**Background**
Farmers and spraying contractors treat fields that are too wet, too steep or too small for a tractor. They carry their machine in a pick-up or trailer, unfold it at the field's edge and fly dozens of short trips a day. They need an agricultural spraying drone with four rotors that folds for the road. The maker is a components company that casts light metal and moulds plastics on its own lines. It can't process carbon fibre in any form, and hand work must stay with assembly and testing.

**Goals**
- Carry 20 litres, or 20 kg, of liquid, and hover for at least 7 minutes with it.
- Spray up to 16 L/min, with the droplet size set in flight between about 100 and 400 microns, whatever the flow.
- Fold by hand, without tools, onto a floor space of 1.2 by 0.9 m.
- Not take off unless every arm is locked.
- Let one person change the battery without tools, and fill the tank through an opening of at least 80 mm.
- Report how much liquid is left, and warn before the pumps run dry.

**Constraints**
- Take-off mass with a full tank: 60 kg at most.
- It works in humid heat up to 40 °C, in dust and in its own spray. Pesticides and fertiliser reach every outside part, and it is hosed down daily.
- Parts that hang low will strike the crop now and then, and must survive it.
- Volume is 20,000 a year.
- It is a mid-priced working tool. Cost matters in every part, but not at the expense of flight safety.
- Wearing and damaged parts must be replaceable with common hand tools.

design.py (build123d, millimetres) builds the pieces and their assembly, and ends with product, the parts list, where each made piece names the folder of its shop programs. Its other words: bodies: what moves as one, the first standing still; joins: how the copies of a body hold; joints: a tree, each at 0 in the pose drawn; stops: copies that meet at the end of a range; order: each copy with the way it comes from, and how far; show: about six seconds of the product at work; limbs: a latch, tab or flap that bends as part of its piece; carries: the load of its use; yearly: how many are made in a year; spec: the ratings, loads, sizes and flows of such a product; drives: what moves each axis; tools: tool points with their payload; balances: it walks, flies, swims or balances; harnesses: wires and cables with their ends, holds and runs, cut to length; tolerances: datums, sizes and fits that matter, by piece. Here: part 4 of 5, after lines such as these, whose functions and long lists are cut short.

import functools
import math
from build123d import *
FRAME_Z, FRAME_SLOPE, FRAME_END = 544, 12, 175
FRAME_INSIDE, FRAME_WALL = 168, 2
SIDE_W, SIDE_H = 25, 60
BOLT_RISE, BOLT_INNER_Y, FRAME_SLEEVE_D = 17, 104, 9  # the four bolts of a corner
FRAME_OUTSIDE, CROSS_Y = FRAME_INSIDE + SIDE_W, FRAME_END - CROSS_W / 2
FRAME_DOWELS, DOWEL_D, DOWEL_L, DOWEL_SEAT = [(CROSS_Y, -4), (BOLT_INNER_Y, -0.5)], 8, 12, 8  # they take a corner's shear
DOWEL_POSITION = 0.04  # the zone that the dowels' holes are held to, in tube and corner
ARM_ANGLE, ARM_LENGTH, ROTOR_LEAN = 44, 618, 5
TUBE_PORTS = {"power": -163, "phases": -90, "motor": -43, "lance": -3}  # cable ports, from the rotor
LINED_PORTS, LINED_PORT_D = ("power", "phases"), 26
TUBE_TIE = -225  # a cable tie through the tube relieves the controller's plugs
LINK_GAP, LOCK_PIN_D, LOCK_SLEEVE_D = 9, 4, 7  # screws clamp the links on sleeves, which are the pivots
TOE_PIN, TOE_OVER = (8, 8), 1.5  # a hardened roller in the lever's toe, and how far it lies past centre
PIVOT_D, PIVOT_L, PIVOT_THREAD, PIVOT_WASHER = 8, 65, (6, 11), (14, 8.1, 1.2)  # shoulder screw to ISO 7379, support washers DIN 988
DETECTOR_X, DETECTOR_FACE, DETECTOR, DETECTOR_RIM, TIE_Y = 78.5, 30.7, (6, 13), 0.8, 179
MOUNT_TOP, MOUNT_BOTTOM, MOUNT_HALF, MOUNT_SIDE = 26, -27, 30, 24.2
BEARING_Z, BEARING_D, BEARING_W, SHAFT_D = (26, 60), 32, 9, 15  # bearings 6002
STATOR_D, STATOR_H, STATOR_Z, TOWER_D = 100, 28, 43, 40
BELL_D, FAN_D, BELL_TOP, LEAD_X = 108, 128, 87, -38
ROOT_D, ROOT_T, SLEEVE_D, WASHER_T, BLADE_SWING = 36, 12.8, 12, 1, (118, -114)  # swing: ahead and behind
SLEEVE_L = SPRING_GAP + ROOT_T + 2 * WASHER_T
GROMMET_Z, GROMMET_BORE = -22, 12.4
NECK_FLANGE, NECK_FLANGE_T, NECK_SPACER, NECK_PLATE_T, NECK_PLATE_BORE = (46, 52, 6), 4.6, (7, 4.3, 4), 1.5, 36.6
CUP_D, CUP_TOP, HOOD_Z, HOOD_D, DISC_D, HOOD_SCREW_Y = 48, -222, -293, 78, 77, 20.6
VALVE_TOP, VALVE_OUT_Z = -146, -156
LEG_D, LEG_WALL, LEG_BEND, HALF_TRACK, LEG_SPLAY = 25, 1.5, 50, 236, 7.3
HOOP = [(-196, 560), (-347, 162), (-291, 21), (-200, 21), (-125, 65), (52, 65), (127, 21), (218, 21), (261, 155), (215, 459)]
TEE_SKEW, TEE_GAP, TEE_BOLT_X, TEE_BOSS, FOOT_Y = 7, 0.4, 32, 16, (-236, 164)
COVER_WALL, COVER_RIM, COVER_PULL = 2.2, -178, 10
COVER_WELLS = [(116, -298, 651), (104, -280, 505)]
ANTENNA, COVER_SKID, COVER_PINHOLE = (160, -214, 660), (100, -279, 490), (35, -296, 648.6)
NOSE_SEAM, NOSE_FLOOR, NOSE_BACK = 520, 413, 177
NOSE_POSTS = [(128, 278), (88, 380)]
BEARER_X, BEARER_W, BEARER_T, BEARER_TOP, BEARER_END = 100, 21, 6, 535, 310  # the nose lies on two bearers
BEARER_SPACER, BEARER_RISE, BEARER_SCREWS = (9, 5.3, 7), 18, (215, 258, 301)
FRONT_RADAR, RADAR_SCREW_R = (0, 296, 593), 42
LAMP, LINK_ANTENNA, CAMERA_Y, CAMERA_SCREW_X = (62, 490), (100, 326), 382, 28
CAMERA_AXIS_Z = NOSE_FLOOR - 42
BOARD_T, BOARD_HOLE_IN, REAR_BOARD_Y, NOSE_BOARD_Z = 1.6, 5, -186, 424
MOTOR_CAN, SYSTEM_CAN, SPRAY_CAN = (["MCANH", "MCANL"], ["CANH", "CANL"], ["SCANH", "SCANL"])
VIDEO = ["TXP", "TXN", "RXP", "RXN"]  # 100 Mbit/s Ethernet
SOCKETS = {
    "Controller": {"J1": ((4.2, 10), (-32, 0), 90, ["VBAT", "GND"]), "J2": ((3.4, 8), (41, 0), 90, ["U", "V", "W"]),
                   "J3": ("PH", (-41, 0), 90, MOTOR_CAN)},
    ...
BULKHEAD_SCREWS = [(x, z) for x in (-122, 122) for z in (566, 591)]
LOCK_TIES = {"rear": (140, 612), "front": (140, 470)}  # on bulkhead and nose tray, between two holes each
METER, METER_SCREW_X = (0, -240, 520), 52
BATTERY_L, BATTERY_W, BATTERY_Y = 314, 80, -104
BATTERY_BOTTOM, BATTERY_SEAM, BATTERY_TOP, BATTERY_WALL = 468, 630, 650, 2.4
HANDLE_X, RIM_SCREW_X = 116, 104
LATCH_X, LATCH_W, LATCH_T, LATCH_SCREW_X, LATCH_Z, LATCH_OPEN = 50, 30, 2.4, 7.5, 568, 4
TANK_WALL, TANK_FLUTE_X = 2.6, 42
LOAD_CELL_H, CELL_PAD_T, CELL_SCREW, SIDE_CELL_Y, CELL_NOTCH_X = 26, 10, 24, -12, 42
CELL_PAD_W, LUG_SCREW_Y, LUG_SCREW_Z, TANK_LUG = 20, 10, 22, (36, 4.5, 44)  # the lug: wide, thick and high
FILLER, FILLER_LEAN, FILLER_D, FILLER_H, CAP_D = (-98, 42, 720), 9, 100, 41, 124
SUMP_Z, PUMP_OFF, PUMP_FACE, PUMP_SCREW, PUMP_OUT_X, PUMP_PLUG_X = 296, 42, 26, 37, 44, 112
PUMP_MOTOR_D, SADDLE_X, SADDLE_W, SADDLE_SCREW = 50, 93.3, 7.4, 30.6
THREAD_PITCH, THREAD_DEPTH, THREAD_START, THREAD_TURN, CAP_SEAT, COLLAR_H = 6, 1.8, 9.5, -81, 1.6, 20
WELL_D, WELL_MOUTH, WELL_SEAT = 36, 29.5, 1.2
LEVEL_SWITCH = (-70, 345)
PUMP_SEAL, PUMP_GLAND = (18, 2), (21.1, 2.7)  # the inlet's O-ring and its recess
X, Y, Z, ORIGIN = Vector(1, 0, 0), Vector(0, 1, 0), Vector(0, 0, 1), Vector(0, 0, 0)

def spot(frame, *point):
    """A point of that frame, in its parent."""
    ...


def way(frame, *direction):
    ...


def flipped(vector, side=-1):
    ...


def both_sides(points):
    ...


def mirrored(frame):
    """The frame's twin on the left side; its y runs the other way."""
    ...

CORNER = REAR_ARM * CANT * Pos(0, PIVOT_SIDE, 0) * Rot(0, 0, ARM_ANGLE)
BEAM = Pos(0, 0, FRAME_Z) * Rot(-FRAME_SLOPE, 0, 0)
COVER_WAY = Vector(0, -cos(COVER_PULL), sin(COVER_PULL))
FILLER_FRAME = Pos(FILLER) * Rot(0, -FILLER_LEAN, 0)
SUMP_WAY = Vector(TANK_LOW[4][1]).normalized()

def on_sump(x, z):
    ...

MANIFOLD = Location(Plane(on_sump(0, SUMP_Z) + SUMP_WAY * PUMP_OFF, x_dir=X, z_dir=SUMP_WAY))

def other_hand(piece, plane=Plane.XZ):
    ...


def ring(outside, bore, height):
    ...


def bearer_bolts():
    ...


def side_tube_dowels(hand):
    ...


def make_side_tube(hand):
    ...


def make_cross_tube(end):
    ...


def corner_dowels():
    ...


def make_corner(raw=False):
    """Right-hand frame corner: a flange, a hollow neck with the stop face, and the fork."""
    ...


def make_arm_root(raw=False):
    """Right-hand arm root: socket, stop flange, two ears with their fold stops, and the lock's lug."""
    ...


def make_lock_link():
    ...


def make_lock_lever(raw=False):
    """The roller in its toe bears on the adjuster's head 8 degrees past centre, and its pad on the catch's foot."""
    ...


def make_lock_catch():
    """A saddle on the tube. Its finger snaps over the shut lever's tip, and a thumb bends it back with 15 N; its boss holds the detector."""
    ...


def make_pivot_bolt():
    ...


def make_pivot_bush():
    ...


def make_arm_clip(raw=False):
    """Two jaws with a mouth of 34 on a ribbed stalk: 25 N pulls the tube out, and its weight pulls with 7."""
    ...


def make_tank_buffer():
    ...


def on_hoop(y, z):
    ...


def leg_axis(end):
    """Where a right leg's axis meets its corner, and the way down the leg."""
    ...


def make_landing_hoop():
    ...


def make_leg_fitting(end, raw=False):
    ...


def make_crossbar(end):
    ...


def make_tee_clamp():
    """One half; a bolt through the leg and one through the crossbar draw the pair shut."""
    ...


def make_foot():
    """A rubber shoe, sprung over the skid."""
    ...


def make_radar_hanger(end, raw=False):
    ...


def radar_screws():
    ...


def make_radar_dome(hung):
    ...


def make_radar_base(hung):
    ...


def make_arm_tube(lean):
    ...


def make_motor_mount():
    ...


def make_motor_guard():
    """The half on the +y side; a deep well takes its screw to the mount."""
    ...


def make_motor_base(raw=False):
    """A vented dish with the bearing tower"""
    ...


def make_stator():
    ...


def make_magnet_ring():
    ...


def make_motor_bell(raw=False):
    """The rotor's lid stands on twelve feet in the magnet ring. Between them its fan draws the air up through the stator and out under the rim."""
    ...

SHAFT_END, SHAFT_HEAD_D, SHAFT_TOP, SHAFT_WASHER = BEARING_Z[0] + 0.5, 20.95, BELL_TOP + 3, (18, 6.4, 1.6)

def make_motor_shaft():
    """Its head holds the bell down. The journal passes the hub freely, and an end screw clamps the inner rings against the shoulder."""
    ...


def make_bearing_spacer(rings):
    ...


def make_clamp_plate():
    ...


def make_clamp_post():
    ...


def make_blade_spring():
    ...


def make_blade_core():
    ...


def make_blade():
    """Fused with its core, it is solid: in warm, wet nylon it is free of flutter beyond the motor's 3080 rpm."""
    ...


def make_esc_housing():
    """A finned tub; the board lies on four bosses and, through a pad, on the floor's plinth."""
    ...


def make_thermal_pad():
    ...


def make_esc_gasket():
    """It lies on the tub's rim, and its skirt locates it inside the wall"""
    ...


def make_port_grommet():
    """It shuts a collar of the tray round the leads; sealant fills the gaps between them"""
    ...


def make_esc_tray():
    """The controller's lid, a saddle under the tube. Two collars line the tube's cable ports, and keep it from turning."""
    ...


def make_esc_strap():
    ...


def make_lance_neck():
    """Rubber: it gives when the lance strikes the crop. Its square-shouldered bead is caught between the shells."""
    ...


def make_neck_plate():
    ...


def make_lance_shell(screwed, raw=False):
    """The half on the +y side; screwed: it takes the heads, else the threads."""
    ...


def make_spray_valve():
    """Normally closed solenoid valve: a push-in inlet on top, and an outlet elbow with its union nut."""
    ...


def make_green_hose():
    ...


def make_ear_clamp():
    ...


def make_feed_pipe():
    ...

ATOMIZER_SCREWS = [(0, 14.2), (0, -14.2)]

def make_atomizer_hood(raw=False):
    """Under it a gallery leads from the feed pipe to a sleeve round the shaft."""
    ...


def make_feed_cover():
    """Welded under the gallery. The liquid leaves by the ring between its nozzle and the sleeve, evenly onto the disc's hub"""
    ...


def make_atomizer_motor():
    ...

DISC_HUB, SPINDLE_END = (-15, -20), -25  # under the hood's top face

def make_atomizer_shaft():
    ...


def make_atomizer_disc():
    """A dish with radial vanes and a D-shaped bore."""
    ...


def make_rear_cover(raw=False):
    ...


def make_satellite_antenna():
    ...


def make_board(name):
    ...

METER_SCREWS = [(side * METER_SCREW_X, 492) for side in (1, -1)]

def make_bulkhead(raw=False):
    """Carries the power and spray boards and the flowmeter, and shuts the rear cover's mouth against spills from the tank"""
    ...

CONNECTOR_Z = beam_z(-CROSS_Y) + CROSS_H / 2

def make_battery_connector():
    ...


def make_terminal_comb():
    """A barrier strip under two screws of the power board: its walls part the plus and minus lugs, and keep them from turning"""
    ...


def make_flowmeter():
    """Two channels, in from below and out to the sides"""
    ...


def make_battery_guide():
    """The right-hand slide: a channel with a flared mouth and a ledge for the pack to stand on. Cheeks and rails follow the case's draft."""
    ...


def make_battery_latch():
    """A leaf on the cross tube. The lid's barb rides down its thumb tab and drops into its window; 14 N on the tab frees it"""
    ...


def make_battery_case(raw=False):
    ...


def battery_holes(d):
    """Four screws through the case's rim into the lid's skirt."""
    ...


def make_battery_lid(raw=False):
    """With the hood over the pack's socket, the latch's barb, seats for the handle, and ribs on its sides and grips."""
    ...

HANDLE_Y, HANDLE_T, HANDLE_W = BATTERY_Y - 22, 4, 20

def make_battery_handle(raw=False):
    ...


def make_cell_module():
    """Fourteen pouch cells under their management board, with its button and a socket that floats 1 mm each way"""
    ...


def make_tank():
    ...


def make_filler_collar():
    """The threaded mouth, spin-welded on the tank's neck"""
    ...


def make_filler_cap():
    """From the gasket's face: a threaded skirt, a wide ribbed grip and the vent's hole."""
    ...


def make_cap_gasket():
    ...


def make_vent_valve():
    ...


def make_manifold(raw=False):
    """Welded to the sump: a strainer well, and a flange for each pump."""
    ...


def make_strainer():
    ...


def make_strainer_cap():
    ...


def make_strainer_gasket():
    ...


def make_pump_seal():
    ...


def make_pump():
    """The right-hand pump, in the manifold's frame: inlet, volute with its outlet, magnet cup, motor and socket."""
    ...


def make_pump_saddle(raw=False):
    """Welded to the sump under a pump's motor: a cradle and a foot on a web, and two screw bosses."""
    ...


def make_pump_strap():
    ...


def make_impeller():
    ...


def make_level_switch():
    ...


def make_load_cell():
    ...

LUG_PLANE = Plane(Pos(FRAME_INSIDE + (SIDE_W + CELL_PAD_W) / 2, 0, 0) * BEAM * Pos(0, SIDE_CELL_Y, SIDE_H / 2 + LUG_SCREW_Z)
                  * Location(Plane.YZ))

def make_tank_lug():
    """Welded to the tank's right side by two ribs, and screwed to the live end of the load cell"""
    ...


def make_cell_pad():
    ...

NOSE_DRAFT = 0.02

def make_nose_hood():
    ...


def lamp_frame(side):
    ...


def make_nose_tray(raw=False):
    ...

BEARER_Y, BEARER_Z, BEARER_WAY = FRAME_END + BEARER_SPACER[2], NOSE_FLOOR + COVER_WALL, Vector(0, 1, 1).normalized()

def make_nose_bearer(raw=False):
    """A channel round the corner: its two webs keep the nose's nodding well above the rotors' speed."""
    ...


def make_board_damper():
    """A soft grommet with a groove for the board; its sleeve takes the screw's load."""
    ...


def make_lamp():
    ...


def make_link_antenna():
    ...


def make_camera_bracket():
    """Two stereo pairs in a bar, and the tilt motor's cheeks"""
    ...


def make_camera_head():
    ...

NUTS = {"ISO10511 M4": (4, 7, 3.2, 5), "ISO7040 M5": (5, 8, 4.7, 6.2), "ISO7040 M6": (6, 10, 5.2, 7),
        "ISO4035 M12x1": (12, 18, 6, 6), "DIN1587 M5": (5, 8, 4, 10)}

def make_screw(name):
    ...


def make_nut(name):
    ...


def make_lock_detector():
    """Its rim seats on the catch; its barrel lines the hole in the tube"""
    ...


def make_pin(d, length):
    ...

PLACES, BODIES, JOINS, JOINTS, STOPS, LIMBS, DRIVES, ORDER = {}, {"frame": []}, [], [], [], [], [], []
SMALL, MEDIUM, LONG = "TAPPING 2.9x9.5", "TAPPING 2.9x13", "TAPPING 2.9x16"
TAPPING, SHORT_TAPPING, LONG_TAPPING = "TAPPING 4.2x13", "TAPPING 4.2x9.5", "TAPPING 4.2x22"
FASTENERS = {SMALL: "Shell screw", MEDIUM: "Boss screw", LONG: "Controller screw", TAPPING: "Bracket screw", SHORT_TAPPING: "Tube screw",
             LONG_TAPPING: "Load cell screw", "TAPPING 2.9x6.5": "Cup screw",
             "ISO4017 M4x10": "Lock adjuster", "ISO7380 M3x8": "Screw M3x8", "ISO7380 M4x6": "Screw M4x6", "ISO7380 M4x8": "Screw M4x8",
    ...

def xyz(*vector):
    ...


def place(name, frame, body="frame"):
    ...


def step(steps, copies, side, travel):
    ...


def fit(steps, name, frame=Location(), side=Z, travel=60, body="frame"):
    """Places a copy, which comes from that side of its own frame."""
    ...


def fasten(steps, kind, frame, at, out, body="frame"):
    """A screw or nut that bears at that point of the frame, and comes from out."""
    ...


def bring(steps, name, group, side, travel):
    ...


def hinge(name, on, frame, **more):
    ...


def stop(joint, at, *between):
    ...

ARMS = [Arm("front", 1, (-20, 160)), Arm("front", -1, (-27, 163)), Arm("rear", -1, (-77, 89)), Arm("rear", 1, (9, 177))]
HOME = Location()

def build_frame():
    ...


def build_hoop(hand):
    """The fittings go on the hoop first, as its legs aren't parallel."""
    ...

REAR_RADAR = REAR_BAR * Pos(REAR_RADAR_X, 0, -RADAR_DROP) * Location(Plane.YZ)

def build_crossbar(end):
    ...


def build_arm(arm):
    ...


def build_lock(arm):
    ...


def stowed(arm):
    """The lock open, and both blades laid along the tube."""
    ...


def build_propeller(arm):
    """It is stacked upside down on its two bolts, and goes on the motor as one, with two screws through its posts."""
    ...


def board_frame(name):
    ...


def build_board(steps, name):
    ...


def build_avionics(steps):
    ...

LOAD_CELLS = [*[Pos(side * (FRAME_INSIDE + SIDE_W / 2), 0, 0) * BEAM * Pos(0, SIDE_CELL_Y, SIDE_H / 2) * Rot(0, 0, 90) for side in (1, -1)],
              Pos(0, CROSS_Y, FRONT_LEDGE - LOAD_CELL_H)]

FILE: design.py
def build_rear_compartment():
    fit(ORDER, "Bulkhead", HOME, -Y, 60)
    for x, z in BULKHEAD_SCREWS:
        fasten(ORDER, SHORT_TAPPING, HOME, (x, COVER_RIM, z), -Y)
    connector = fit(ORDER, "Battery connector", HOME, Y, 50)
    for x in (-CELL_SCREW, CELL_SCREW):
        fasten(ORDER, TAPPING, HOME, (x, -CROSS_Y, CONNECTOR_Z + 4), Z)
    build_board(ORDER, "Spray")
    JOINS.append([connector, build_board(ORDER, "Power"), "solder"])
    fit(ORDER, "Flowmeter", HOME, -Y, 120)
    for x, z in METER_SCREWS:
        fasten(ORDER, SMALL, HOME, (x, REAR_BOARD_Y - 2, z), -Y)
    fit(ORDER, "Load cell pad", LOAD_CELLS[2] * Pos(0, 0, -CELL_PAD_T))
    for frame, screw in zip(LOAD_CELLS, (SHORT_TAPPING, SHORT_TAPPING, LONG_TAPPING)):
        fit(ORDER, "Load cell", frame)
        for x in (-CELL_SCREW, CELL_SCREW):
            fasten(ORDER, screw, frame, (x, 0, 4), Z)


CAMERA = Pos(0, CAMERA_Y, NOSE_FLOOR)


def build_nose():
    steps = []
    fit(steps, "Nose tray")
    for side in (1, -1):
        fit(steps, "Nose bearer", Pos(side * BEARER_X, 0, 0), Z, 120)
        for y in BEARER_SCREWS:
            fasten(steps, "ISO7380 M4x8", HOME, (side * BEARER_X, y, NOSE_FLOOR), -Z)
        for z in bearer_bolts():
            fit(steps, "Bearer spacer", Location(Plane((side * BEARER_X, FRAME_END, z), z_dir=Y)), -Z, 15)
        for name, frame in (("Lamp", lamp_frame(side)), ("Link antenna", Pos(side * LINK_ANTENNA[0], LINK_ANTENNA[1], NOSE_FLOOR) * Rot(180, 0, 0))):
            fit(steps, name, frame, Z, 20)
            fasten(steps, "ISO4035 M12x1", frame, (0, 0, -COVER_WALL), -Z)
    eye = Pos(0, CAMERA_Y, CAMERA_AXIS_Z)
    bracket, head = place("Camera bracket", CAMERA), place("Camera head", eye, "camera")
    step(steps, [bracket, head], -Z, 30)
    for side in (1, -1):
        fasten(steps, "ISO7380 M3x8", CAMERA, (side * CAMERA_SCREW_X, 0, COVER_WALL), Z)
    hinge("camera", "frame", eye * Rot(0, -90, 0), range=[-15, 60])
    DRIVES.append({"joint": "camera", "by": [bracket, head], "rated": 0.05, "peak": 0.1, "speed": 60})
    build_board(steps, "Distribution")
    build_avionics(steps)
    build_board(steps, "Radio")
    bring(ORDER, "nose", steps, Y, 150)
    for x, z in both_sides([(BEARER_X, z) for z in bearer_bolts()]):
        fasten(ORDER, "ISO7380 M5x30", HOME, (x, BEARER_Y + BEARER_T, z), Y)


def pump_frame(side):
    return MANIFOLD if side > 0 else mirrored(MANIFOLD)


def screw_on(steps, cap, frame):
    """The last step screws a cap down on its gasket."""
    steps[-1] |= {"lead": THREAD_PITCH, "at": xyz(frame.position)}
    hinge(cap, "frame", frame, type="screw", pitch=THREAD_PITCH, range=[0, 360], comes_out=True)


def build_tank():
    steps = []
    tank, manifold = fit(steps, "Tank"), fit(steps, "Manifold", MANIFOLD)
    collar = fit(steps, "Filler collar", FILLER_FRAME * Pos(0, 0, FILLER_H))
    switch = fit(steps, "Level switch", Location(Plane(on_sump(*LEVEL_SWITCH), z_dir=SUMP_WAY)), Z, 40)
    JOINS.append([fit(steps, "Strainer", MANIFOLD), manifold, "press"])
    fit(steps, "Strainer gasket", MANIFOLD * Pos(0, 0, WELL_MOUTH - 0.15), Z, 20)
    fit(steps, "Strainer cap", MANIFOLD * Pos(0, 0, WELL_MOUTH + WELL_SEAT), Z, 16, "strainer cap")
    screw_on(steps, "strainer cap", MANIFOLD * Pos(0, 0, WELL_MOUTH))
    for side, name in ((1, "right"), (-1, "left")):
        frame, joint = pump_frame(side), name + " impeller"
        JOINS.append([fit(steps, f"Tank lug {name}", HOME, X * side, 20), tank, "weld"])
        fit(steps, "Pump seal", frame * Pos(PUMP_FACE - PUMP_GLAND[1] + PUMP_SEAL[1] / 2, 0, 0) * Rot(0, 90, 0), Z, 10)
        pump, impeller = place(f"Pump {name}", frame), place(f"Impeller {name}", frame * Rot(0, 90, 0), joint)
        JOINS.append([fit(steps, "Pump saddle", frame * Location(Plane.YZ.offset(SADDLE_X)), Y), tank, "weld"])
        steps.append({"put": [pump, impeller], "path": [xyz(X * side * 7.3), xyz(SUMP_WAY * 80)]})
        fit(steps, "Pump strap", frame * Pos(SADDLE_X, 0, 0), Z, 40)
        for sense in (1, -1):
            fasten(steps, "ISO7380 M4x16", frame, (PUMP_FACE + 4, sense * PUMP_SCREW, 0), X)
            fasten(steps, "ISO10511 M4", frame, (PUMP_FACE - 4.65, sense * PUMP_SCREW, 0), -X)
            fasten(steps, MEDIUM, frame, (SADDLE_X, sense * SADDLE_SCREW, 3), Z)
        hinge(joint, "frame", frame * Pos(50, 0, 0) * Rot(0, 90, 0))
        DRIVES.append({"joint": joint, "by": [pump, impeller], "rated": 0.1, "peak": 0.2, "speed": 54000})
    bring(ORDER, "tank", steps, Z, 480)
    for x, y, z in both_sides([tuple(LUG_PLANE.from_local_coords((y, 0, TANK_LUG[1]))) for y in (-LUG_SCREW_Y, LUG_SCREW_Y)]):
        fasten(ORDER, "ISO7380 M5x12", HOME, (x, y, z), X * math.copysign(1, x))
    JOINS.extend([[manifold, tank, "weld"], [collar, tank, "weld"], [switch, tank, "snap"]])
    mouth = FILLER_FRAME * Pos(0, 0, FILLER_H + CAP_SEAT)
    lid = []
    cap = fit(lid, "Filler cap", mouth, body="filler cap")
    JOINS.append([fit(lid, "Vent valve", mouth, Z, 20, "filler cap"), cap, "snap"])
    JOINS.append([fit(lid, "Cap gasket", mouth * Pos(0, 0, -2), -Z, 30, "filler cap"), cap, "press"])  # stretched over the spigot
    bring(ORDER, "filler cap", lid, way(mouth, Z), 26)
    screw_on(ORDER, "filler cap", mouth)


def build_covers():
    hood, cover = [], []
    fit(hood, "Nose hood")
    step(hood, [place("Front radar base", Pos(FRONT_RADAR)), place("Front radar dome", Pos(FRONT_RADAR))], Z, 30)
    for p in radar_screws():
        fasten(hood, "ISO7380 M4x10", Pos(FRONT_RADAR), (*p, -COVER_WALL), -Z)
    bring(ORDER, "hood", hood, Z, 60)
    for p in both_sides(NOSE_POSTS):
        fasten(ORDER, SMALL, HOME, (*p, NOSE_SEAM - 2.5), -Z)
    fit(cover, "Rear cover")
    for p in both_sides([ANTENNA]):
        fit(cover, "Satellite antenna", Pos(p), Z, 20)
        fasten(cover, "ISO4035 M12x1", Pos(p), (0, 0, -COVER_WALL), -Z)
    bring(ORDER, "rear cover", cover, COVER_WAY, 170)
    for well in both_sides(COVER_WELLS):
        fasten(ORDER, SMALL, HOME, Vector(well) + COVER_WAY * 2, COVER_WAY)


def build_battery():
    steps, body = [], "battery"
    case, cells = fit(steps, "Battery case", body=body), fit(steps, "Cell module", HOME, Z, 180, body)
    fit(steps, "Battery lid", HOME, Z, 50, body)
    for h in battery_holes(0):
        fasten(steps, SMALL, HOME, Vector(h["at"]) + Vector(h["along"]) * 0.04, -Vector(h["along"]), body)
    fit(steps, "Battery handle", Pos(0, HANDLE_Y, BATTERY_TOP) * Location(Plane.XZ), Y, 30, body)
    for side in (1, -1):
        fasten(steps, TAPPING, HOME, (side * HANDLE_X, HANDLE_Y, BATTERY_TOP + HANDLE_T), Z, body)
    bring(ORDER, body, steps, Z, 300)
    JOINS.append([cells, case, "glue"])  # potted
    JOINTS.append({"name": body, "type": "slide", "on": "frame", "moves": body, "at": [0, BATTERY_Y, BATTERY_BOTTOM], "axis": [0, 0, 1],
                   "range": [0, 200], "comes_out": True, "after": {"battery latch": LATCH_OPEN},
                   "holds_by": "hand"})  # lifted by its handle; let go, it slides back onto its seat and latches
    stop(body, 0, case, "Battery guide right-1")


build_frame()
HOOPS = {hand: build_hoop(hand) for hand in (1, -1)}
for crossbar_end in ("rear", "front"):
    build_crossbar(crossbar_end)
for foot_x, foot_y, foot_z in both_sides([tuple(on_hoop(y, HOOP[2][1])) for y in FOOT_Y]):
    JOINS.append([fit(ORDER, "Foot", Pos(foot_x, foot_y, foot_z) * Location(Plane.XZ), -Y, 40), HOOPS[math.copysign(1, foot_x)], "snap"])
build_rear_compartment()
build_nose()
for each in ARMS:
    build_arm(each)
    build_lock(each)
build_tank()
build_covers()
for each in ARMS:
    build_propeller(each)
build_battery()


# 52.2 V, 125 A in hover: battery, through its fuse and its switch (the button that cuts all drives), to the power board
#   each arm, 31 A, 88 A peak: two AWG8 to its controller, three AWG10 to the stator, all on bullet plugs; orders come on the motor bus
#   sprayer, 8 A at most, fused 10 A: spray board, then 1 A (1.7 at most, fused 3 A) to each pump and atomizer, which have their own CAN drivers
#   nose, fused 3 A: distribution board
# 12 V, 1 A a converter: valves and flowmeter (spray board); each radar, the lamps and the cameras (distribution board)
# 5 V, 1 A a converter: avionics board; radio board, which takes the cameras' pictures by Ethernet (distribution board)
# 5 V, fused 0.1 A: front lock detectors and load cells (distribution board); rear lock detectors (power board)

HARNESSES = []
COLOURS = {"GND": "black", "U": "blue", "V": "yellow", "W": "brown", **dict(zip(MOTOR_CAN + SYSTEM_CAN + SPRAY_CAN, ["yellow", "green"] * 3)),
           **dict.fromkeys(("VBAT", "VNOSE", "VSPRAY", "VPUMPR", "VPUMPL", "VDISCR", "VDISCL"), "red")}


def socket(board, ref, copy=None, **more):
    rating = {"mm2": 0.35, "amps": 3} if SOCKETS[board][ref][0] == "JWPF" else {}
    return {"board": copy or f"{board} board-1", "ref": ref, "keyed": "by its label and the lead's length", **rating, **more}


def over(board, ref, height=22):
    return xyz(spot(board_frame(board), *SOCKETS[board][ref][1], height))


def outlet(copy, frame, at, out, by="lead", row=Y, **more):
    return {"on": copy, "by": by, "at": xyz(spot(frame, at)), "out": xyz(way(frame, out)), "row": xyz(way(frame, row)), **more}


def wire(net, start, end, gauge, amps):
    first = net.partition(">")[0]
    supply = first[0] == "+" or COLOURS.get(first) in ("red", "black") or first in "UVW"
    return [net, start, end, f"AWG{gauge} silicone {COLOURS.get(first, 'orange' if supply else 'white')}",
            amps if supply or first.startswith(("VALVE", "LAMP")) else 0.02]


def harness(name, after, ends, runs, holds=None, covers=None, **content):
    """runs: ends, holds, free lengths and points in turn; covers: by the run's number."""
    laid = [{"via": [stage if isinstance(stage, (str, int)) else xyz(stage) for stage in run]} for run in runs]
    for k, cover in (covers or {}).items():
        laid[k]["cover"] = cover
    HARNESSES.append({"name": name, "after": after, "ends": ends, "holds": holds or {}, "runs": laid, **content})


def loom(name, after, /, board, ref, unit, length, points=(), gauge=26, amps=0.05, cover="twisted", hold=None, **plugged):
    """Wires from a board's socket, pin for pin, to a unit or to another board's socket."""
    nets = SOCKETS[board][ref][3]
    if isinstance(unit, tuple):
        nets = [a if a == b else f"{a}>{b}" for a, b in zip(nets, SOCKETS[unit[0]][unit[1]][3])]
        unit, points = socket(*unit), [*points, over(*unit, 28)]
    ways = [(pin, net) for pin, net in enumerate(nets, 1) if net]
    harness(name, after, {"a": socket(board, ref, **plugged), "b": unit}, [["a", length, over(board, ref, 28), *points, "b"]],
            hold and {"hold": hold}, cover and {0: cover},
            wires=[wire(net, f"a.{pin}", f"b.{k}", gauge, amps) for k, (pin, net) in enumerate(ways, 1)])


def hose(name, after, d, start, end, length, points, hold=None):
    harness(name, after, {"a": start, "b": end}, [["a", length, *points, "b"]], hold and {"hold": hold},
            cables=[{"kind": "white PU hose", "d": d, "from": "a", "to": "b"}])


def taped(x, z, d):
    return {"by": "tape", "on": "Bulkhead-1", "at": [x, COVER_RIM - d / 2 - 0.3, z], "along": [math.copysign(1, x), 0, 0]}


def on_nose_wall(x, z, along):
    return {"by": "tape", "on": "Nose tray-1", "at": xyz(x, NOSE_BACK + COVER_WALL + (NOSE_SEAM - z) * NOSE_DRAFT + 1.5, z), "along": xyz(along)}


def tied(hold):
    return {"tie": hold["on"], "at": hold["at"], "along": hold["along"]}


def up_the_sump(x, off, sense=1):
    """Where a hose or lead is taped to the tank, below the battery."""
    return {"by": "tape", "on": "Tank-1", "at": xyz(on_sump(x, 408) + SUMP_WAY * off), "along": xyz(SUMP_WAY.cross(X) * sense)}


def side_tube_way(hand, across, up, ys=(-180, -100, 0, 100, 180)):
    """Through a side tube, from the rear to the nose."""
    return [spot(BEAM, hand * (FRAME_INSIDE + SIDE_W / 2 + across), y, up) for y in ys]


def handed(hand, *points):
    return [flipped(p, hand) for p in points]


def fold_way(arm, up, aside=-10):
    """Through the corner's window and along the arm's tube."""
    window = [arm.here(CORNER * Pos(x, y, up * arm.up)).position for x, y in ((-66, -6), (-40, aside))]
    return window + [spot(arm.root, x, 0, 0.8 * up * arm.up) for x in (15, 120, 260, 390)]


def wire_arm(arm):
    tip, hand, copies, left = arm.tip, arm.hand, arm.copies, arm.hand < 0
    first = 2 + 2 * (not arm.rear) + 4 * left
    late = {"after": f"@{arm.name} arm"}
    ends = {name: socket("Power", f"J{first + k}", by="ring M5", out=[hand, 0, 0], row=[0, -1, 0], **late)
            for k, name in enumerate(("plus", "minus"))}
    bus = ("Power", f"J{10 + left}") if arm.rear else ("Distribution", f"J{2 + left}")
    ends |= {"bus": socket(*bus, **late), "feed": socket("Controller", "J1", copies["controller"], by="bullet", mm2=10, amps=100),
             "order": socket("Controller", "J3", copies["controller"])}
    wires = [wire("VBAT", "plus.1", "feed.1", 8, 31), wire("GND", "minus.1", "feed.2", 8, 31),
             *[wire(net, f"bus.{k}", f"order.{k}", 26, 0) for k, net in enumerate(MOTOR_CAN, 1)]]
    holds = {"tube": {"tie": copies["tube"], "at": xyz(spot(tip, TUBE_TIE, 0, -11.5)), "along": xyz(way(tip, X)), "after": f"@{arm.name} controller"}}
    ports = {name: spot(tip, TUBE_PORTS[name], 0, GROMMET_Z) for name in LINED_PORTS}
    tails = [["tube", 86, spot(tip, -180, 0, -2), ports["power"], "feed"], ["tube", 100, spot(tip, -178, 0, -8), ports["power"], "order"]]
    if arm.rear:
        spray = ("Spray", f"J{4 + left}")
        holds |= {"board": {"at": [hand * 122, -216, 600], "along": [hand * 0.6, -0.8, 0]},
                  "lance": {"at": xyz(spot(tip, -6, 0, -118)), "along": xyz(way(tip, -Z))}}
        ends |= {"spray": socket(*spray, fitted_in_place=True, **late),  # valve and atomizer have potted leads: no plug lies in the wet lance
                 "valve": outlet(copies["valve"], tip, (-8, 0, VALVE_TOP), Z, after=copies["valve"]),
                 "disc": outlet(copies["atomizer"], tip, (-9, 0, HOOD_Z + 46), Z, after=f"@{arm.side} atomizer")}
        runs = [["tube", 335, *[spot(tip, p) for p in ((-140, -9, 8), (-50, -13, 0), (-14, -5, -14), (-6, -2, -40), (-5, 0, -85))], "lance"],
                ["plus", 47, "board"], ["minus", 45, "board"], *tails,
                ["bus", 95, over(*bus), flipped((95, -206, 606), hand), "board"],
                ["spray", 100, over(*spray), flipped((100, -206, 585), hand), "board"],
                ["board", 635, *handed(hand, (142, -248, 598), (170, -234, 597)), *fold_way(arm, 4), "tube"],
                ["lance", 27, "valve"],
                ["lance", 140, *[spot(tip, p) for p in ((-12, 0, -138), (-21, 0, -152), (-21, 0, -195), (-10, 0, -226))], "disc"]]
        wires += [wire(net, f"spray.{k}", f"disc.{k}" if k < 5 else f"valve.{k - 4}", 24, 1 if k < 5 else 0.4)
                  for k, net in enumerate(SOCKETS["Spray"][spray[1]][3], 1)]
    else:
        holds |= {"board": {"at": [hand * 124, -200, 574], "along": [hand * 0.95, -0.3, 0]},
                  "corner": {"tie": copies["corner"], "at": [hand * 187, 186, 501], "along": [hand * 0.45, 0.88, -0.15]}}
        runs = [["plus", 39, "board"], ["minus", 41, "board"], *tails,
                ["board", 447 if left else 455, *handed(hand, (152, -208, 576), (173, -198, 579)),
                 *side_tube_way(hand, 2, -5, (-180, -160, -100, 0, 100)), "corner"],
                ["bus", 148, over(*bus), *handed(hand, (108, 222, 482), (145, 196, 490)), "corner"], ["corner", 552, *fold_way(arm, 0), "tube"]]
    harness(f"{arm.name} arm", copies["phases"], ends, runs, holds, {0: "tape", 7: "braid"} if arm.rear else {4: "braid", 6: "braid"}, wires=wires)
    harness(f"{arm.name} phases", copies["phases"],
            {"a": socket("Controller", "J2", copies["controller"], by="bullet", mm2=6, amps=90),
             "b": outlet(copies["stator"], tip, (LEAD_X, 0, STATOR_Z - 3.5), -Z, pitch=5.5)},
            [["a", 122, ports["phases"], *[spot(tip, p) for p in ((-82, 0, 2), (-60, 0, -4), (-41, 0, 6))], "b"]], covers={0: "braid"},
            wires=[wire(net, f"a.{k}", f"b.{k}", 10, 38) for k, net in enumerate("UVW", 1)])
    sensor = outlet(copies["detector"], PLACES["Lock detector"][ARMS.index(arm)], (0, 0, DETECTOR[1]), Z)
    to_sensor = [*fold_way(arm, 14 * arm.up)[:3], spot(arm.saddle, DETECTOR_X - 12, -10, 4 * arm.hand)]
    tie_x, tie_z = LOCK_TIES[arm.end]
    if arm.rear:
        loom(f"{arm.name} lock", late["after"], "Power", f"J{12 + left}", sensor, 140,
             [flipped((85, -214, 618), hand), "hold", 258, flipped((168, -198, 610), hand), *to_sensor], fitted_in_place=True,
             hold=tied(taped(hand * tie_x, tie_z, 2.3)))
        hose(f"{arm.side} lance hose", copies["valve"], 8, outlet("Flowmeter-1", Pos(METER), (hand * 44, 0, 12), X * hand, "fitting", **late),
             outlet(copies["valve"], tip, (4, 0, VALVE_TOP + 5), Z, "fitting"), 1035,
             [*handed(hand, (85, -258, 540), (125, -275, 562), (160, -245, 580)), *fold_way(arm, -11, -14),
              *[spot(tip, p) for p in ((-170, 13, 2), (-45, 12, 4), (-6, 4, -12), (3, 0, -40), (4, 0, -100))]])
    else:
        loom(f"{arm.name} lock", late["after"], "Distribution", f"J{4 + left}", sensor, 125,
             [flipped((108, 224, 470), hand), "hold", 254, flipped((172, 198, 476), hand), *to_sensor], fitted_in_place=True,
             hold=tied(on_nose_wall(hand * tie_x, tie_z, X * hand)))


def wire_side(hand):
    side, left = "right" if hand > 0 else "left", hand < 0
    pump, frame = f"Pump {side}-1", Pos(MANIFOLD.position)
    hose(f"{side} pump hose", "@tank", 10, outlet(pump, frame, (hand * PUMP_OUT_X, 0, 52), Z, "fitting"),
         outlet("Flowmeter-1", Pos(METER), (hand * 20, 0, -22), -Z, "fitting"), 82,
         ["hold", 254, *handed(hand, (40, -62, 445), (32, -110, 456), (24, -190, 456), (20, -229, 469))], up_the_sump(hand * TANK_FLUTE_X, -0.7))
    loom(f"{side} pump", "@tank", "Spray", f"J{2 + left}", outlet(pump, frame, (hand * PUMP_PLUG_X, 0, 52), Z), 242,
         [*handed(hand, (64, -205, 486), (62, -172, 472), (72, -140, 458), (88, -70, 448)), "hold", 86], 22, 1, "sleeve",
         up_the_sump(hand * 92, 2.6, -1))
    cell = outlet(f"Load cell-{1 + left}", LOAD_CELLS[left], (18, 0, 14), X)
    loom(f"{side} load cell", "@nose", "Distribution", f"J{10 + left}", cell, 370,
         [*handed(hand, (100, 220, 488), (130, 205, 497), (168, 194, 512)), *side_tube_way(hand, -5, 9, (180, 110, 70)),
          *side_tube_way(hand, 0, 26, [SIDE_CELL_Y + 63]), *side_tube_way(hand, 0, 42, [SIDE_CELL_Y + 52])], cover="sleeve")
    loom(f"{side} lamp", "Radio board-1", "Distribution", f"J{8 + left}", outlet(f"Lamp-{1 + left}", lamp_frame(hand), (0, 0, -11), -Z), 145,
         [flipped((62, 335, 455), hand), "hold", 100, flipped((60, 410, 450), hand)], amps=0.33,
         hold={"by": "tape", "on": "Nose tray-1", "at": [hand * 58, 385, NOSE_FLOOR + COVER_WALL + 1.5], "along": [0, 1, 0]})
    coax = [{"kind": "coax", "d": 1.4, "from": "a", "to": "b"}]
    harness(f"{side} link antenna", "Radio board-1",
            {"a": socket("Radio", f"J{4 + left}", exit=[0, 1, 0]),
             "b": outlet(f"Link antenna-{1 + left}", PLACES["Link antenna"][left], (0, 0, -11), -Z)},
            [["a", 160 if left else 105, Vector(over("Radio", f"J{4 + left}", 14)) + Y * 22, flipped((96, 346, 458), hand), "b"]], cables=coax)
    harness(f"{side} satellite antenna", "@nose",
            {"a": socket("Radio", f"J{2 + left}", exit=[0, -1, 0]),
             "b": outlet(f"Satellite antenna-{1 + left}", PLACES["Satellite antenna"][left], (0, 0, -11), -Z, "SMA")},
            [["a", 704 if left else 670, Vector(over("Radio", f"J{2 + left}", 16)) - Y * 25, *handed(hand, (110, 245, 485), (168, 204, 514)),
              *side_tube_way(hand, 5, 9)[::-1], *handed(hand, (178, -196, 597), (164, -210, 610)), "b"]], cables=coax)


def wire_rear_radar():
    """Through the left side tube, and tied down the left rear leg."""
    top, down = (flipped(v) for v in leg_axis("rear"))
    beside = (X - down * down.X).normalized() * (LEG_D / 2 + 2.4)
    ties = {f"tie {k}": {"tie": HOOPS[-1], "at": xyz(top + down * along + beside), "along": xyz(down)} for k, along in enumerate((90, 195, 290), 1)}
    run = ["a", 700, over("Distribution", "J7", 30), (-112, 224, 488), (-168, 200, 500), *side_tube_way(-1, -6, -9)[::-1], (-160, -196, 576),
           (-136, -200, 560), (-136, -214, 520),
           "tie 1", 106, "tie 2", 96, "tie 3", 150, (-184, -338, 232), (-180, -326, 196), "b"]
    cores = [[net, str(k), str(k), COLOURS.get(net, "red"), 1 if k < 3 else 0.02] for k, net in enumerate(SOCKETS["Distribution"]["J7"][3], 1)]
    harness("rear radar", "@nose", {"a": socket("Distribution", "J7"), "b": outlet("Rear radar base-1", REAR_RADAR, (0, 18, -48), -Z, "M8 4")},
            [run], ties,
            cables=[{"kind": "4x0.14 cable", "d": 4.2, "from": "a", "to": "b", "cores": cores}])


for each in ARMS:
    wire_arm(each)
for each in (1, -1):
    wire_side(each)
wire_rear_radar()
loom("nose feed", "@nose", "Power", "J14", ("Distribution", "J1"), 115,
     [(85, -210, 552), "hold", 640, (150, -196, 558), (168, -204, 570), *side_tube_way(1, -6, -10), (166, 200, 498), (112, 226, 485)], 22, 0.9,
     "sleeve", taped(126, 550, 5.2))
loom("spray feed", "Power board-1", "Power", "J15", ("Spray", "J1"), 75, gauge=22, amps=2.7, cover=None)
loom("flowmeter", "Flowmeter-1", "Spray", "J6", outlet("Flowmeter-1", Pos(METER), (30, 0, 24), Z), 75, [(42, -232, 558)])
loom("level switch", "@tank", "Spray", "J7", outlet("Level switch-1", PLACES["Level switch"][0], (0, 0, 10), Z), 242,
     [(-52, -205, 486), (-52, -172, 472), (-54, -140, 460), (-64, -66, 448), "hold", 82, (-70, -26, 350)], cover="sleeve",
     hold=up_the_sump(LEVEL_SWITCH[0], 1.7, -1))
loom("front load cell", "@nose", "Distribution", "J12", outlet("Load cell-3", LOAD_CELLS[2], (18, 0, 14), X), 65,
     ["hold", 110, (32, 190, 515), (CELL_NOTCH_X, 179, 539), (CELL_NOTCH_X - 3, 165, 554)], hold=on_nose_wall(24, 485, Z))
loom("front radar", "@nose", "Distribution", "J6", outlet("Front radar base-1", Pos(FRONT_RADAR), (0, 0, -8), -Z, "M8 4"), 185,
     [(0, 238, 490), (0, 280, 520)], 24, 1)
loom("cameras", "Radio board-1", "Distribution", "J13", outlet("Camera bracket-1", CAMERA, (0, 3, 5), Z, row=X), 175,
     [(16, 330, 464), (6, 382, 448)], amps=0.5)
harness("video", "Radio board-1", {"a": socket("Radio", "J6"), "b": outlet("Camera bracket-1", CAMERA, (0, -4, 5), Z)},
        [["a", 85, over("Radio", "J6", 34), "b"]],
        cables=[{"kind": "2x2x0.14 twisted-pair cable", "d": 3, "from": "a", "to": "b",
                 "cores": [[net, str(k), str(k), colour, 0.02] for k, (net, colour) in enumerate(zip(VIDEO, ("yellow", "orange", "white", "blue")), 1)]}])
loom("avionics", "Radio board-1", "Distribution", "J14", ("Avionics", "J1"), 70, cover=None)
loom("radio", "Radio board-1", "Distribution", "J15", ("Radio", "J1"), 65, amps=0.4, cover=None)


def copies(name, piece):
    return [Solid(solid.wrapped.Moved(frame.wrapped)) for solid in piece.solids() for frame in PLACES[name]]


if __name__ == "__main__":
    assembly = Compound(children=[
        *copies("Side tube right", make_side_tube(1)),  # Side tube right
        *copies("Side tube left", make_side_tube(-1)),  # Side tube left
        *copies("Rear cross tube", make_cross_tube("rear")),  # Rear cross tube
        *copies("Front cross tube", make_cross_tube("front")),  # Front cross tube
        *copies("Corner right", make_corner()),  # Corner right
        *copies("Corner left", other_hand(make_corner())),  # Corner left
        *copies("Arm root right", make_arm_root()),  # Arm root right
        *copies("Arm root left", other_hand(make_arm_root())),  # Arm root left
        *copies("Lock link", make_lock_link()),  # Lock link
        *copies("Lock lever", make_lock_lever()),  # Lock lever
        *copies("Lock catch", make_lock_catch()),  # Lock catch
        *copies("Arm clip", make_arm_clip()),  # Arm clip
        *copies("Landing hoop", make_landing_hoop()),  # Landing hoop
        *copies("Leg fitting rear right", make_leg_fitting("rear")),  # Leg fitting rear right
        *copies("Leg fitting rear left", other_hand(make_leg_fitting("rear"), Plane.YZ)),  # Leg fitting rear left
        *copies("Leg fitting front right", make_leg_fitting("front")),  # Leg fitting front right
        *copies("Leg fitting front left", other_hand(make_leg_fitting("front"), Plane.YZ)),  # Leg fitting front left
        *copies("Crossbar rear", make_crossbar("rear")),  # Crossbar rear
        *copies("Crossbar front", make_crossbar("front")),  # Crossbar front
        *copies("Tee clamp A", make_tee_clamp()),  # Tee clamp A
        *copies("Tee clamp B", other_hand(make_tee_clamp(), Plane.XY)),  # Tee clamp B
        *copies("Foot", make_foot()),  # Foot
        *copies("Radar hanger base", make_radar_hanger("base")),  # Radar hanger base
        *copies("Radar hanger dome", make_radar_hanger("dome")),  # Radar hanger dome
        *copies("Arm tube CCW", make_arm_tube(ROTOR_LEAN)),  # Arm tube CCW
        *copies("Arm tube CW", make_arm_tube(-ROTOR_LEAN)),  # Arm tube CW
        *copies("Motor mount", make_motor_mount()),  # Motor mount
        *copies("Motor guard A", make_motor_guard()),  # Motor guard A
        *copies("Motor guard B", other_hand(make_motor_guard())),  # Motor guard B
        *copies("Motor base", make_motor_base()),  # Motor base
        *copies("Motor bell", make_motor_bell()),  # Motor bell
        *copies("Motor shaft", make_motor_shaft()),  # Motor shaft
        *copies("Inner spacer", make_bearing_spacer("Inner")),  # Inner spacer
        *copies("Outer spacer", make_bearing_spacer("Outer")),  # Outer spacer
        *copies("Clamp plate", make_clamp_plate()),  # Clamp plate
        *copies("Blade core CCW", make_blade_core()),  # Blade core CCW
        *copies("Blade core CW", other_hand(make_blade_core())),  # Blade core CW
        *copies("Blade CCW", make_blade()),  # Blade CCW
        *copies("Blade CW", other_hand(make_blade())),  # Blade CW
        *copies("Controller housing", make_esc_housing()),  # Controller housing
        *copies("Controller tray", make_esc_tray()),  # Controller tray
        *copies("Controller strap", make_esc_strap()),  # Controller strap
        *copies("Controller gasket", make_esc_gasket()),  # Controller gasket
        *copies("Port grommet", make_port_grommet()),  # Port grommet
        *copies("Thermal pad", make_thermal_pad()),  # Thermal pad
        *copies("Controller board", make_board("Controller")),  # Controller board
        *copies("Lance neck", make_lance_neck()),  # Lance neck
        *copies("Neck plate", make_neck_plate()),  # Neck plate
        *copies("Lance cover", make_lance_shell(True)),  # Lance cover
        *copies("Lance shell", other_hand(make_lance_shell(False))),  # Lance shell
        *copies("Atomizer hood", make_atomizer_hood()),  # Atomizer hood
        *copies("Feed cover", make_feed_cover()),  # Feed cover
        *copies("Atomizer disc", make_atomizer_disc()),  # Atomizer disc
        *copies("Feed pipe", make_feed_pipe()),  # Feed pipe
        *copies("Rear cover", make_rear_cover()),  # Rear cover
        *copies("Bulkhead", make_bulkhead()),  # Bulkhead
        *copies("Terminal comb", make_terminal_comb()),  # Terminal comb
        *copies("Power board", make_board("Power")),  # Power board
        *copies("Spray board", make_board("Spray")),  # Spray board
        *copies("Distribution board", make_board("Distribution")),  # Distribution board
        *copies("Avionics board", make_board("Avionics")),  # Avionics board
        *copies("Radio board", make_board("Radio")),  # Radio board
        *copies("Battery guide right", make_battery_guide()),  # Battery guide right
        *copies("Battery guide left", other_hand(make_battery_guide(), Plane.YZ)),  # Battery guide left
        *copies("Battery latch", make_battery_latch()),  # Battery latch
        *copies("Battery case", make_battery_case()),  # Battery case
        *copies("Battery lid", make_battery_lid()),  # Battery lid
        *copies("Battery handle", make_battery_handle()),  # Battery handle
        *copies("Tank", make_tank()),  # Tank

        *copies("Tank lug right", make_tank_lug()),  # Tank lug right
        *copies("Tank lug left", other_hand(make_tank_lug(), Plane.YZ)),  # Tank lug left
        *copies("Filler collar", make_filler_collar()),  # Filler collar
        *copies("Filler cap", make_filler_cap()),  # Filler cap
        *copies("Cap gasket", make_cap_gasket()),  # Cap gasket
        *copies("Manifold", make_manifold()),  # Manifold
        *copies("Pump saddle", make_pump_saddle()),  # Pump saddle
        *copies("Pump strap", make_pump_strap()),  # Pump strap
        *copies("Strainer cap", make_strainer_cap()),  # Strainer cap
        *copies("Strainer gasket", make_strainer_gasket()),  # Strainer gasket
        *copies("Load cell pad", make_cell_pad()),  # Load cell pad
        *copies("Nose bearer", make_nose_bearer()),  # Nose bearer
        *copies("Nose hood", make_nose_hood()),  # Nose hood
        *copies("Nose tray", make_nose_tray()),  # Nose tray
        *copies("Stator", make_stator()),  # Stator
        *copies("Magnet ring", make_magnet_ring()),  # Magnet ring
        *copies("Bearing outer ring", ring(BEARING_D, 21, BEARING_W)),  # Bearing outer ring
        *copies("Bearing inner ring", ring(20.4, SHAFT_D, BEARING_W)),  # Bearing inner ring
        *copies("Blade sleeve", ring(SLEEVE_D, 6.2, SLEEVE_L)),  # Blade sleeve
        *copies("Clamp post", make_clamp_post()),  # Clamp post
        *copies("Blade spring", make_blade_spring()),  # Blade spring
        *copies("Shaft washer", ring(*SHAFT_WASHER)),  # Shaft washer
        *copies("Frame dowel", make_pin(DOWEL_D, DOWEL_L)),  # Frame dowel
        *copies("Frame sleeve", ring(FRAME_SLEEVE_D, 6.2, SIDE_W - FRAME_WALL)),  # Frame sleeve
        *copies("Bearer spacer", ring(*BEARER_SPACER)),  # Bearer spacer
        *copies("Neck spacer", ring(*NECK_SPACER)),  # Neck spacer
        *copies("Tank buffer", make_tank_buffer()),  # Tank buffer
        *copies("Ear clamp", make_ear_clamp()),  # Ear clamp
        *copies("Blade washer", ring(ROOT_D - 2, SLEEVE_D + 0.2, WASHER_T)),  # Blade washer
        *copies("Pivot bush", make_pivot_bush()),  # Pivot bush
        *copies("Pivot washer", ring(*PIVOT_WASHER)),  # Pivot washer
        *copies("Board damper", make_board_damper()),  # Board damper
        *copies("Lock screw", make_screw("ISO7380 M4x20")),  # Lock screw
        *copies("Lock sleeve", ring(LOCK_SLEEVE_D, LOCK_PIN_D + 0.2, LINK_GAP)),  # Lock sleeve
        *copies("Toe roller", make_pin(*TOE_PIN)),  # Toe roller
        *copies("Lock magnet", ring(4, 0, 2)),  # Lock magnet
        *copies("Lock detector", make_lock_detector()),  # Lock detector
        *copies("Spray valve", make_spray_valve()),  # Spray valve
        *copies("Atomizer motor", make_atomizer_motor()),  # Atomizer motor
        *copies("Atomizer shaft", make_atomizer_shaft()),  # Atomizer shaft
        *copies("Green hose", make_green_hose()),  # Green hose
        *copies("Rear radar base", make_radar_base(True)),  # Rear radar base
        *copies("Rear radar dome", make_radar_dome(True)),  # Rear radar dome
        *copies("Front radar base", make_radar_base(False)),  # Front radar base
        *copies("Front radar dome", make_radar_dome(False)),  # Front radar dome
        *copies("Satellite antenna", make_satellite_antenna()),  # Satellite antenna
        *copies("Link antenna", make_link_antenna()),  # Link antenna
        *copies("Lamp", make_lamp()),  # Lamp
        *copies("Camera bracket", make_camera_bracket()),  # Camera bracket
        *copies("Camera head", make_camera_head()),  # Camera head
        *copies("Battery connector", make_battery_connector()),  # Battery connector
        *copies("Cell module", make_cell_module()),  # Cell module
        *copies("Flowmeter", make_flowmeter()),  # Flowmeter
        *copies("Pump right", make_pump()),  # Pump right
        *copies("Impeller right", make_impeller()),  # Impeller right
        *copies("Pump left", other_hand(make_pump())),  # Pump left
        *copies("Impeller left", other_hand(make_impeller())),  # Impeller left
        *copies("Pump seal", make_pump_seal()),  # Pump seal
        *copies("Strainer", make_strainer()),  # Strainer
        *copies("Vent valve", make_vent_valve()),  # Vent valve
        *copies("Level switch", make_level_switch()),  # Level switch
        *copies("Load cell", make_load_cell()),  # Load cell
        *copies("Shell screw", make_screw(SMALL)),  # Shell screw
        *copies("Cup screw", make_screw("TAPPING 2.9x6.5")),  # Cup screw
        *copies("Boss screw", make_screw(MEDIUM)),  # Boss screw
        *copies("Controller screw", make_screw(LONG)),  # Controller screw
        *copies("Bracket screw", make_screw(TAPPING)),  # Bracket screw
        *copies("Tube screw", make_screw(SHORT_TAPPING)),  # Tube screw
        *copies("Load cell screw", make_screw(LONG_TAPPING)),  # Load cell screw
        *copies("Lock adjuster", make_screw("ISO4017 M4x10")),  # Lock adjuster
        *copies("Screw M3x8", make_screw("ISO7380 M3x8")),  # Screw M3x8
        *copies("Screw M4x6", make_screw("ISO7380 M4x6")),  # Screw M4x6
        *copies("Screw M4x8", make_screw("ISO7380 M4x8")),  # Screw M4x8
        *copies("Screw M4x10", make_screw("ISO7380 M4x10")),  # Screw M4x10
        *copies("Pump bolt", make_screw("ISO7380 M4x16")),  # Pump bolt
        *copies("Fitting screw", make_screw("ISO7380 M5x12")),  # Fitting screw
        *copies("Bearer bolt", make_screw("ISO7380 M5x30")),  # Bearer bolt
        *copies("Leg bolt", make_screw("ISO7380 M5x40")),  # Leg bolt
        *copies("Motor screw", make_screw("ISO7380 M6x14")),  # Motor screw
        *copies("Blade bolt", make_screw("ISO7380 M6x35")),  # Blade bolt
        *copies("Frame bolt", make_screw("ISO7380 M6x40")),  # Frame bolt
        *copies("End bolt", make_screw("ISO4762 M6x50")),  # End bolt
        *copies("Pivot bolt", make_pivot_bolt()),  # Pivot bolt
        *copies("Locknut M4", make_nut("ISO10511 M4")),  # Locknut M4
        *copies("Locknut M5", make_nut("ISO7040 M5")),  # Locknut M5
        *copies("Locknut M6", make_nut("ISO7040 M6")),  # Locknut M6
        *copies("Panel nut", make_nut("ISO4035 M12x1")),  # Panel nut
        *copies("Disc nut", make_nut("DIN1587 M5")),  # Disc nut
    ])

BLACK, BLACK_COAT, GREY, BLADE, PACK, TANK = "#1b1d21 plastic", "#181b21 paint", "#76848c plastic", "#4a5566 plastic", "#55524a plastic", "#ece4d8 plastic"
MOTOR = "frameless brushless outrunner motor, stator 100 x 28, 59 rpm/V, 52 V, 4600 W peak"
ATOMIZER = "sealed brushless atomizer motor with CAN driver, 52 V 90 W, 14000 rpm"
PUMP = "impeller pump with magnetic drive, brushless motor and CAN driver, 52 V 90 W, 12 L/min"
CAMERAS = "camera cluster: two stereo pairs and a pilot camera on a tilt servo motor, with depth processor and Ethernet video, 12 V 6 W"


def thread(d, pitch, start, end, male=False):
    return {"male": male, "d": d, "pitch": pitch, "from": xyz(start), "to": xyz(end)}


def made(folder, material, finish="green plastic", **more):
    return {"folder": folder, "material": material, "finish": finish, **more}


def bought(name, finish=None, grams=None, **more):
    return {"bought": name, **({"finish": finish, "grams": grams} if finish else {}), **more}


def fastener_form(kind):
    """Tapping screws end near cables; machine screws that have no locknut are locked by a patch."""
    if kind.startswith("TAPPING"):
        return " with rounded tip"
    return "" if kind in NUTS or FASTENERS[kind] in ("Pump bolt", "Leg bolt", "Lock screw") else " with locking patch"


def run(rotors, sprays):
    moves = {arm.name + " rotor": arm.turns * rotors for arm in ARMS}
    return moves | {f"{side} {wheel}": sense * sprays for side in ("left", "right") for wheel, sense in (("disc", -1), ("impeller", 1))}


def limbs(word, angle):
    return {limb["name"]: angle for limb in LIMBS if word in limb["name"]}


def stowing(*words):
    return {joint: value for arm in ARMS for joint, value in stowed(arm).items() if any(word in joint for word in words)}


FLOWS = [{"of": "water", "bar": 2, "in": xyz(spot(MANIFOLD, 0, 0, 4 - PUMP_OFF)), "out": xyz(MANIFOLD.position + (side * PUMP_OUT_X, 0, 48)),
          "bore": 6} for side in (1, -1)]
THRUST = [{"on": f"Motor mount-{k}", "newtons": 270, "way": xyz(way(arm.tip, Z)), "at": xyz(spot(arm.tip, 0, 0, MOUNT_TOP))}
          for k, arm in enumerate(ARMS, 1)]  # at 2500 rpm
STUD = thread(12, 1, (0, 0, 0), (0, 0, -11), True)


def held_in_place(holes, hand=1):
    """The dowels' holes of a piece, each by a point of its axis; hand -1 for its mirror image."""
    axes = [Vector(h["at"]) + Vector(h["along"]) * FRAME_WALL / 2 for h in holes]
    return {"features": [{"at": xyz(at.X, hand * at.Y, at.Z), "position": DOWEL_POSITION} for at in axes]}


TOLERANCES = {"Side tube right": held_in_place(side_tube_dowels(1)), "Side tube left": held_in_place(side_tube_dowels(-1)),
              "Corner right": held_in_place(corner_dowels()), "Corner left": held_in_place(corner_dowels(), -1)}

product = {
    "name": "Folding four-rotor spraying drone, 20 litres",
    "yearly": 20000,
    "pieces": {
        "Side tube right": made("side_tube_right", "aluminium 6061-T6", BLACK_COAT),
        "Side tube left": made("side_tube_left", "aluminium 6061-T6", BLACK_COAT),
        "Rear cross tube": made("rear_cross_tube", "aluminium 6061-T6", BLACK_COAT),
        "Front cross tube": made("front_cross_tube", "aluminium 6061-T6", BLACK_COAT),
        "Corner right": made("corner_right", "aluminium A380", BLACK_COAT),
        "Corner left": made("corner_left", "aluminium A380", BLACK_COAT),
        "Arm root right": made("arm_root_right", "aluminium A380", BLACK_COAT),
        "Arm root left": made("arm_root_left", "aluminium A380", BLACK_COAT),
        "Lock link": made("lock_link", "stainless spring steel 301", "stainless steel"),
        "Lock lever": made("lock_lever", "aluminium A380", BLACK_COAT),
        "Lock catch": made("lock_catch", "acetal (POM)", BLACK),
        "Arm clip": made("arm_clip", "acetal (POM)", BLACK),
        "Landing hoop": made("landing_hoop", "aluminium 6061-T6", BLACK_COAT),
        "Leg fitting rear right": made("leg_fitting_rear_right", "aluminium A380", BLACK_COAT),
        "Leg fitting rear left": made("leg_fitting_rear_left", "aluminium A380", BLACK_COAT),
        "Leg fitting front right": made("leg_fitting_front_right", "aluminium A380", BLACK_COAT),
        "Leg fitting front left": made("leg_fitting_front_left", "aluminium A380", BLACK_COAT),
        "Crossbar rear": made("crossbar_rear", "aluminium 6061-T6", BLACK_COAT),
        "Crossbar front": made("crossbar_front", "aluminium 6061-T6", BLACK_COAT),
        "Tee clamp A": made("tee_clamp_a", "PA6-GF30", BLACK),
        "Tee clamp B": made("tee_clamp_b", "PA6-GF30", BLACK),
        "Foot": made("foot", "rubber EPDM", "black rubber"),
        "Radar hanger base": made("radar_hanger_base", "PA6-GF30", BLACK),
        "Radar hanger dome": made("radar_hanger_dome", "PA6-GF30", BLACK),
        "Arm tube CCW": made("arm_tube_ccw", "aluminium 7075-T6", BLACK_COAT),
        "Arm tube CW": made("arm_tube_cw", "aluminium 7075-T6", BLACK_COAT),
        "Motor mount": made("motor_mount", "aluminium 6061-T6", BLACK_COAT),
        "Motor guard A": made("motor_guard_a", "PP", BLACK),
        "Motor guard B": made("motor_guard_b", "PP", BLACK),
        "Motor base": made("motor_base", "aluminium A380", BLACK_COAT),
        "Motor bell": made("motor_bell", "aluminium A380", BLACK_COAT),
        "Motor shaft": made("motor_shaft", "stainless steel 420", "stainless steel"),
        "Inner spacer": made("inner_spacer", "aluminium 6061-T6", "aluminium"),
        "Outer spacer": made("outer_spacer", "aluminium 6061-T6", "aluminium"),
        "Clamp plate": made("clamp_plate", "aluminium 6061-T6", BLACK_COAT),
        "Blade core CCW": made("blade_core_ccw", "PA6-GF30", BLADE),
        "Blade core CW": made("blade_core_cw", "PA6-GF30", BLADE),
        "Blade CCW": made("blade_ccw", "PA6-GF30", BLADE),
        "Blade CW": made("blade_cw", "PA6-GF30", BLADE),
        "Controller housing": made("controller_housing", "aluminium A380", BLACK_COAT),
        "Controller tray": made("controller_tray", "PA6-GF30 V0", BLACK),
        "Controller strap": made("controller_strap", "PA6-GF30", BLACK),
        "Controller gasket": made("controller_gasket", "rubber EPDM", "black rubber"),
        "Port grommet": made("port_grommet", "rubber EPDM", "black rubber"),
        "Controller board": made("controller_board", "FR4"),
        "Lance neck": made("lance_neck", "rubber EPDM", "black rubber"),
        "Neck plate": made("neck_plate", "stainless steel 304", "stainless steel"),
        "Lance cover": made("lance_cover", "PA6-GF30", BLACK),
        "Lance shell": made("lance_shell", "PA6-GF30", BLACK),
        "Atomizer hood": made("atomizer_hood", "PA6-GF30", BLACK),
        "Feed cover": made("feed_cover", "PA6-GF30", BLACK),
        "Atomizer disc": made("atomizer_disc", "acetal (POM)", BLACK),
        "Feed pipe": made("feed_pipe", "stainless steel 316", "stainless steel"),
        "Rear cover": made("rear_cover", "PC-ABS V0", GREY),
        "Bulkhead": made("bulkhead", "PA6-GF30 V0", BLACK),
        "Terminal comb": made("terminal_comb", "PA6-GF30 V0", BLACK),
        "Power board": made("power_board", "FR4"),
        "Spray board": made("spray_board", "FR4"),
        "Distribution board": made("distribution_board", "FR4"),
        "Avionics board": made("avionics_board", "FR4"),
        "Radio board": made("radio_board", "FR4"),
        "Battery guide right": made("battery_guide_right", "PA6-GF30", BLACK),
        "Battery guide left": made("battery_guide_left", "PA6-GF30", BLACK),
        "Battery latch": made("battery_latch", "PA6-GF30", BLACK),
        "Battery case": made("battery_case", "PC-ABS V0", PACK),
        "Battery lid": made("battery_lid", "PC-ABS V0", PACK),
        "Battery handle": made("battery_handle", "PA6", BLACK),
        "Tank": made("tank", "HDPE", TANK),
        "Tank lug right": made("tank_lug_right", "HDPE", BLACK),
        "Tank lug left": made("tank_lug_left", "HDPE", BLACK),
        "Filler collar": made("filler_collar", "HDPE", TANK),
        "Filler cap": made("filler_cap", "PP", BLACK),
        "Cap gasket": made("cap_gasket", "rubber EPDM", "black rubber"),
        "Manifold": made("manifold", "HDPE", BLACK),
        "Pump saddle": made("pump_saddle", "HDPE", BLACK),
        "Pump strap": made("pump_strap", "PA6-GF30", BLACK),
        "Strainer cap": made("strainer_cap", "PP", BLACK),
        "Strainer gasket": made("strainer_gasket", "rubber EPDM", "black rubber"),
        "Load cell pad": made("load_cell_pad", "aluminium 6061-T6", BLACK_COAT),
        "Nose bearer": made("nose_bearer", "aluminium A380", BLACK_COAT),
        "Nose hood": made("nose_hood", "PC-ABS V0", GREY),
        "Nose tray": made("nose_tray", "PC-ABS V0", GREY),
        "Stator": bought(MOTOR, "copper", 700),
        "Magnet ring": bought(MOTOR, BLACK_COAT, 290),
        "Bearing outer ring": bought("BEARING 6002"),
        "Bearing inner ring": bought("BEARING 6002"),
        "Shaft washer": bought("large washer ISO 7093 6.4 x 18 x 1.6, stainless", "stainless steel", 2.8, material="stainless steel 304"),
        "Clamp post": bought("press-in spacer M6 x 16, outside 12, knurled shank 8, stainless steel", "stainless steel", 11,
                             material="stainless steel 304"),
        "Lock sleeve": bought("round spacer M4 x 9, bore 4.2, outside 7, stainless steel", "stainless steel", 1.7, material="stainless steel 304"),
        "Toe roller": bought("cylindrical roller DIN 5402 8 x 8, hardened stainless steel", "stainless steel", 3.1, material="stainless steel 420"),
        "Frame dowel": bought("dowel pin ISO 2338 8 m6 x 12, stainless steel", "stainless steel", 4.7, material="stainless steel 304"),
        "Pivot bolt": bought("shoulder screw 8 x 65, M6, ISO 7379, hardened stainless steel", "stainless steel", 33, material="stainless steel 420",
                             threads=[thread(PIVOT_THREAD[0], 1, (0, 0, -PIVOT_L), (0, 0, -PIVOT_L - PIVOT_THREAD[1]), True)]),
        "Pivot washer": bought("support washer DIN 988 8 x 14 x 1.2, stainless", "stainless steel", 1, material="stainless steel 304"),
        "Thermal pad": bought("self-adhesive ceramic-filled thermal gap pad, 3 W/mK, 32 x 44 x 1.5", "grey rubber", 6, material="silicone"),
        "Board damper": bought("silicone gel damping grommet with sleeve, M3, for a 4.3 hole", "grey rubber", 0.4, material="silicone"),
        "Blade sleeve": bought("round spacer M6 x 16, bore 6.2, outside 12, stainless steel", "stainless steel", 10.5,
                               material="stainless steel 304"),
        "Frame sleeve": bought("round spacer M6 x 23, bore 6.2, outside 9, stainless steel", "stainless steel", 6, material="stainless steel 304"),
        "Bearer spacer": bought("round spacer M5 x 7, bore 5.3, outside 9, stainless steel", "stainless steel", 2.3, material="stainless steel 304"),
        "Neck spacer": bought("round spacer M4 x 4, bore 4.3, outside 7, stainless steel", "stainless steel", 0.8, material="stainless steel 304"),
        "Blade spring": bought("disc spring DIN 2093 C, 25 x 12.2 x 0.7, 600 N, stainless", "stainless steel", 2.1,
                               material="stainless spring steel 301"),
        "Tank buffer": bought("rubber foot 15 x 8 with moulded-in washer, screw hole M3", "black rubber", 1.6, material="rubber EPDM"),
        "Ear clamp": bought("one-ear hose clamp 11.5 to 14, band 5 x 0.5", "stainless steel", 1.2, material="stainless steel 304"),
        "Blade washer": bought("friction washer 12.2 x 34 x 1, ptfe on a stainless back", BLACK, 5.2, material="stainless steel 304"),
        "Pivot bush": bought("flanged composite bush 8 x 10 x 7.5, flange 15", "tin-plated steel", 2.33),
        "Lock magnet": bought("MAGNET 4x2"),
        "Lock detector": bought("potted Hall switch in a flanged press-in barrel 6 x 13, 5 V, with lead", BLACK, 2),
        "Spray valve": bought("solenoid spray valve 2/2, closed at rest, 12 V 5 W, 8 mm push-in inlet", BLACK, 110),
        "Atomizer motor": bought(ATOMIZER, BLACK_COAT, 120, threads=[thread(3, 0.5, (*p, 0), (*p, 7)) for p in ATOMIZER_SCREWS]),
        "Atomizer shaft": bought(ATOMIZER, "stainless steel", 16, threads=[thread(5, 0.8, (0, 0, SPINDLE_END), (0, 0, DISC_HUB[1] + 2), True)]),
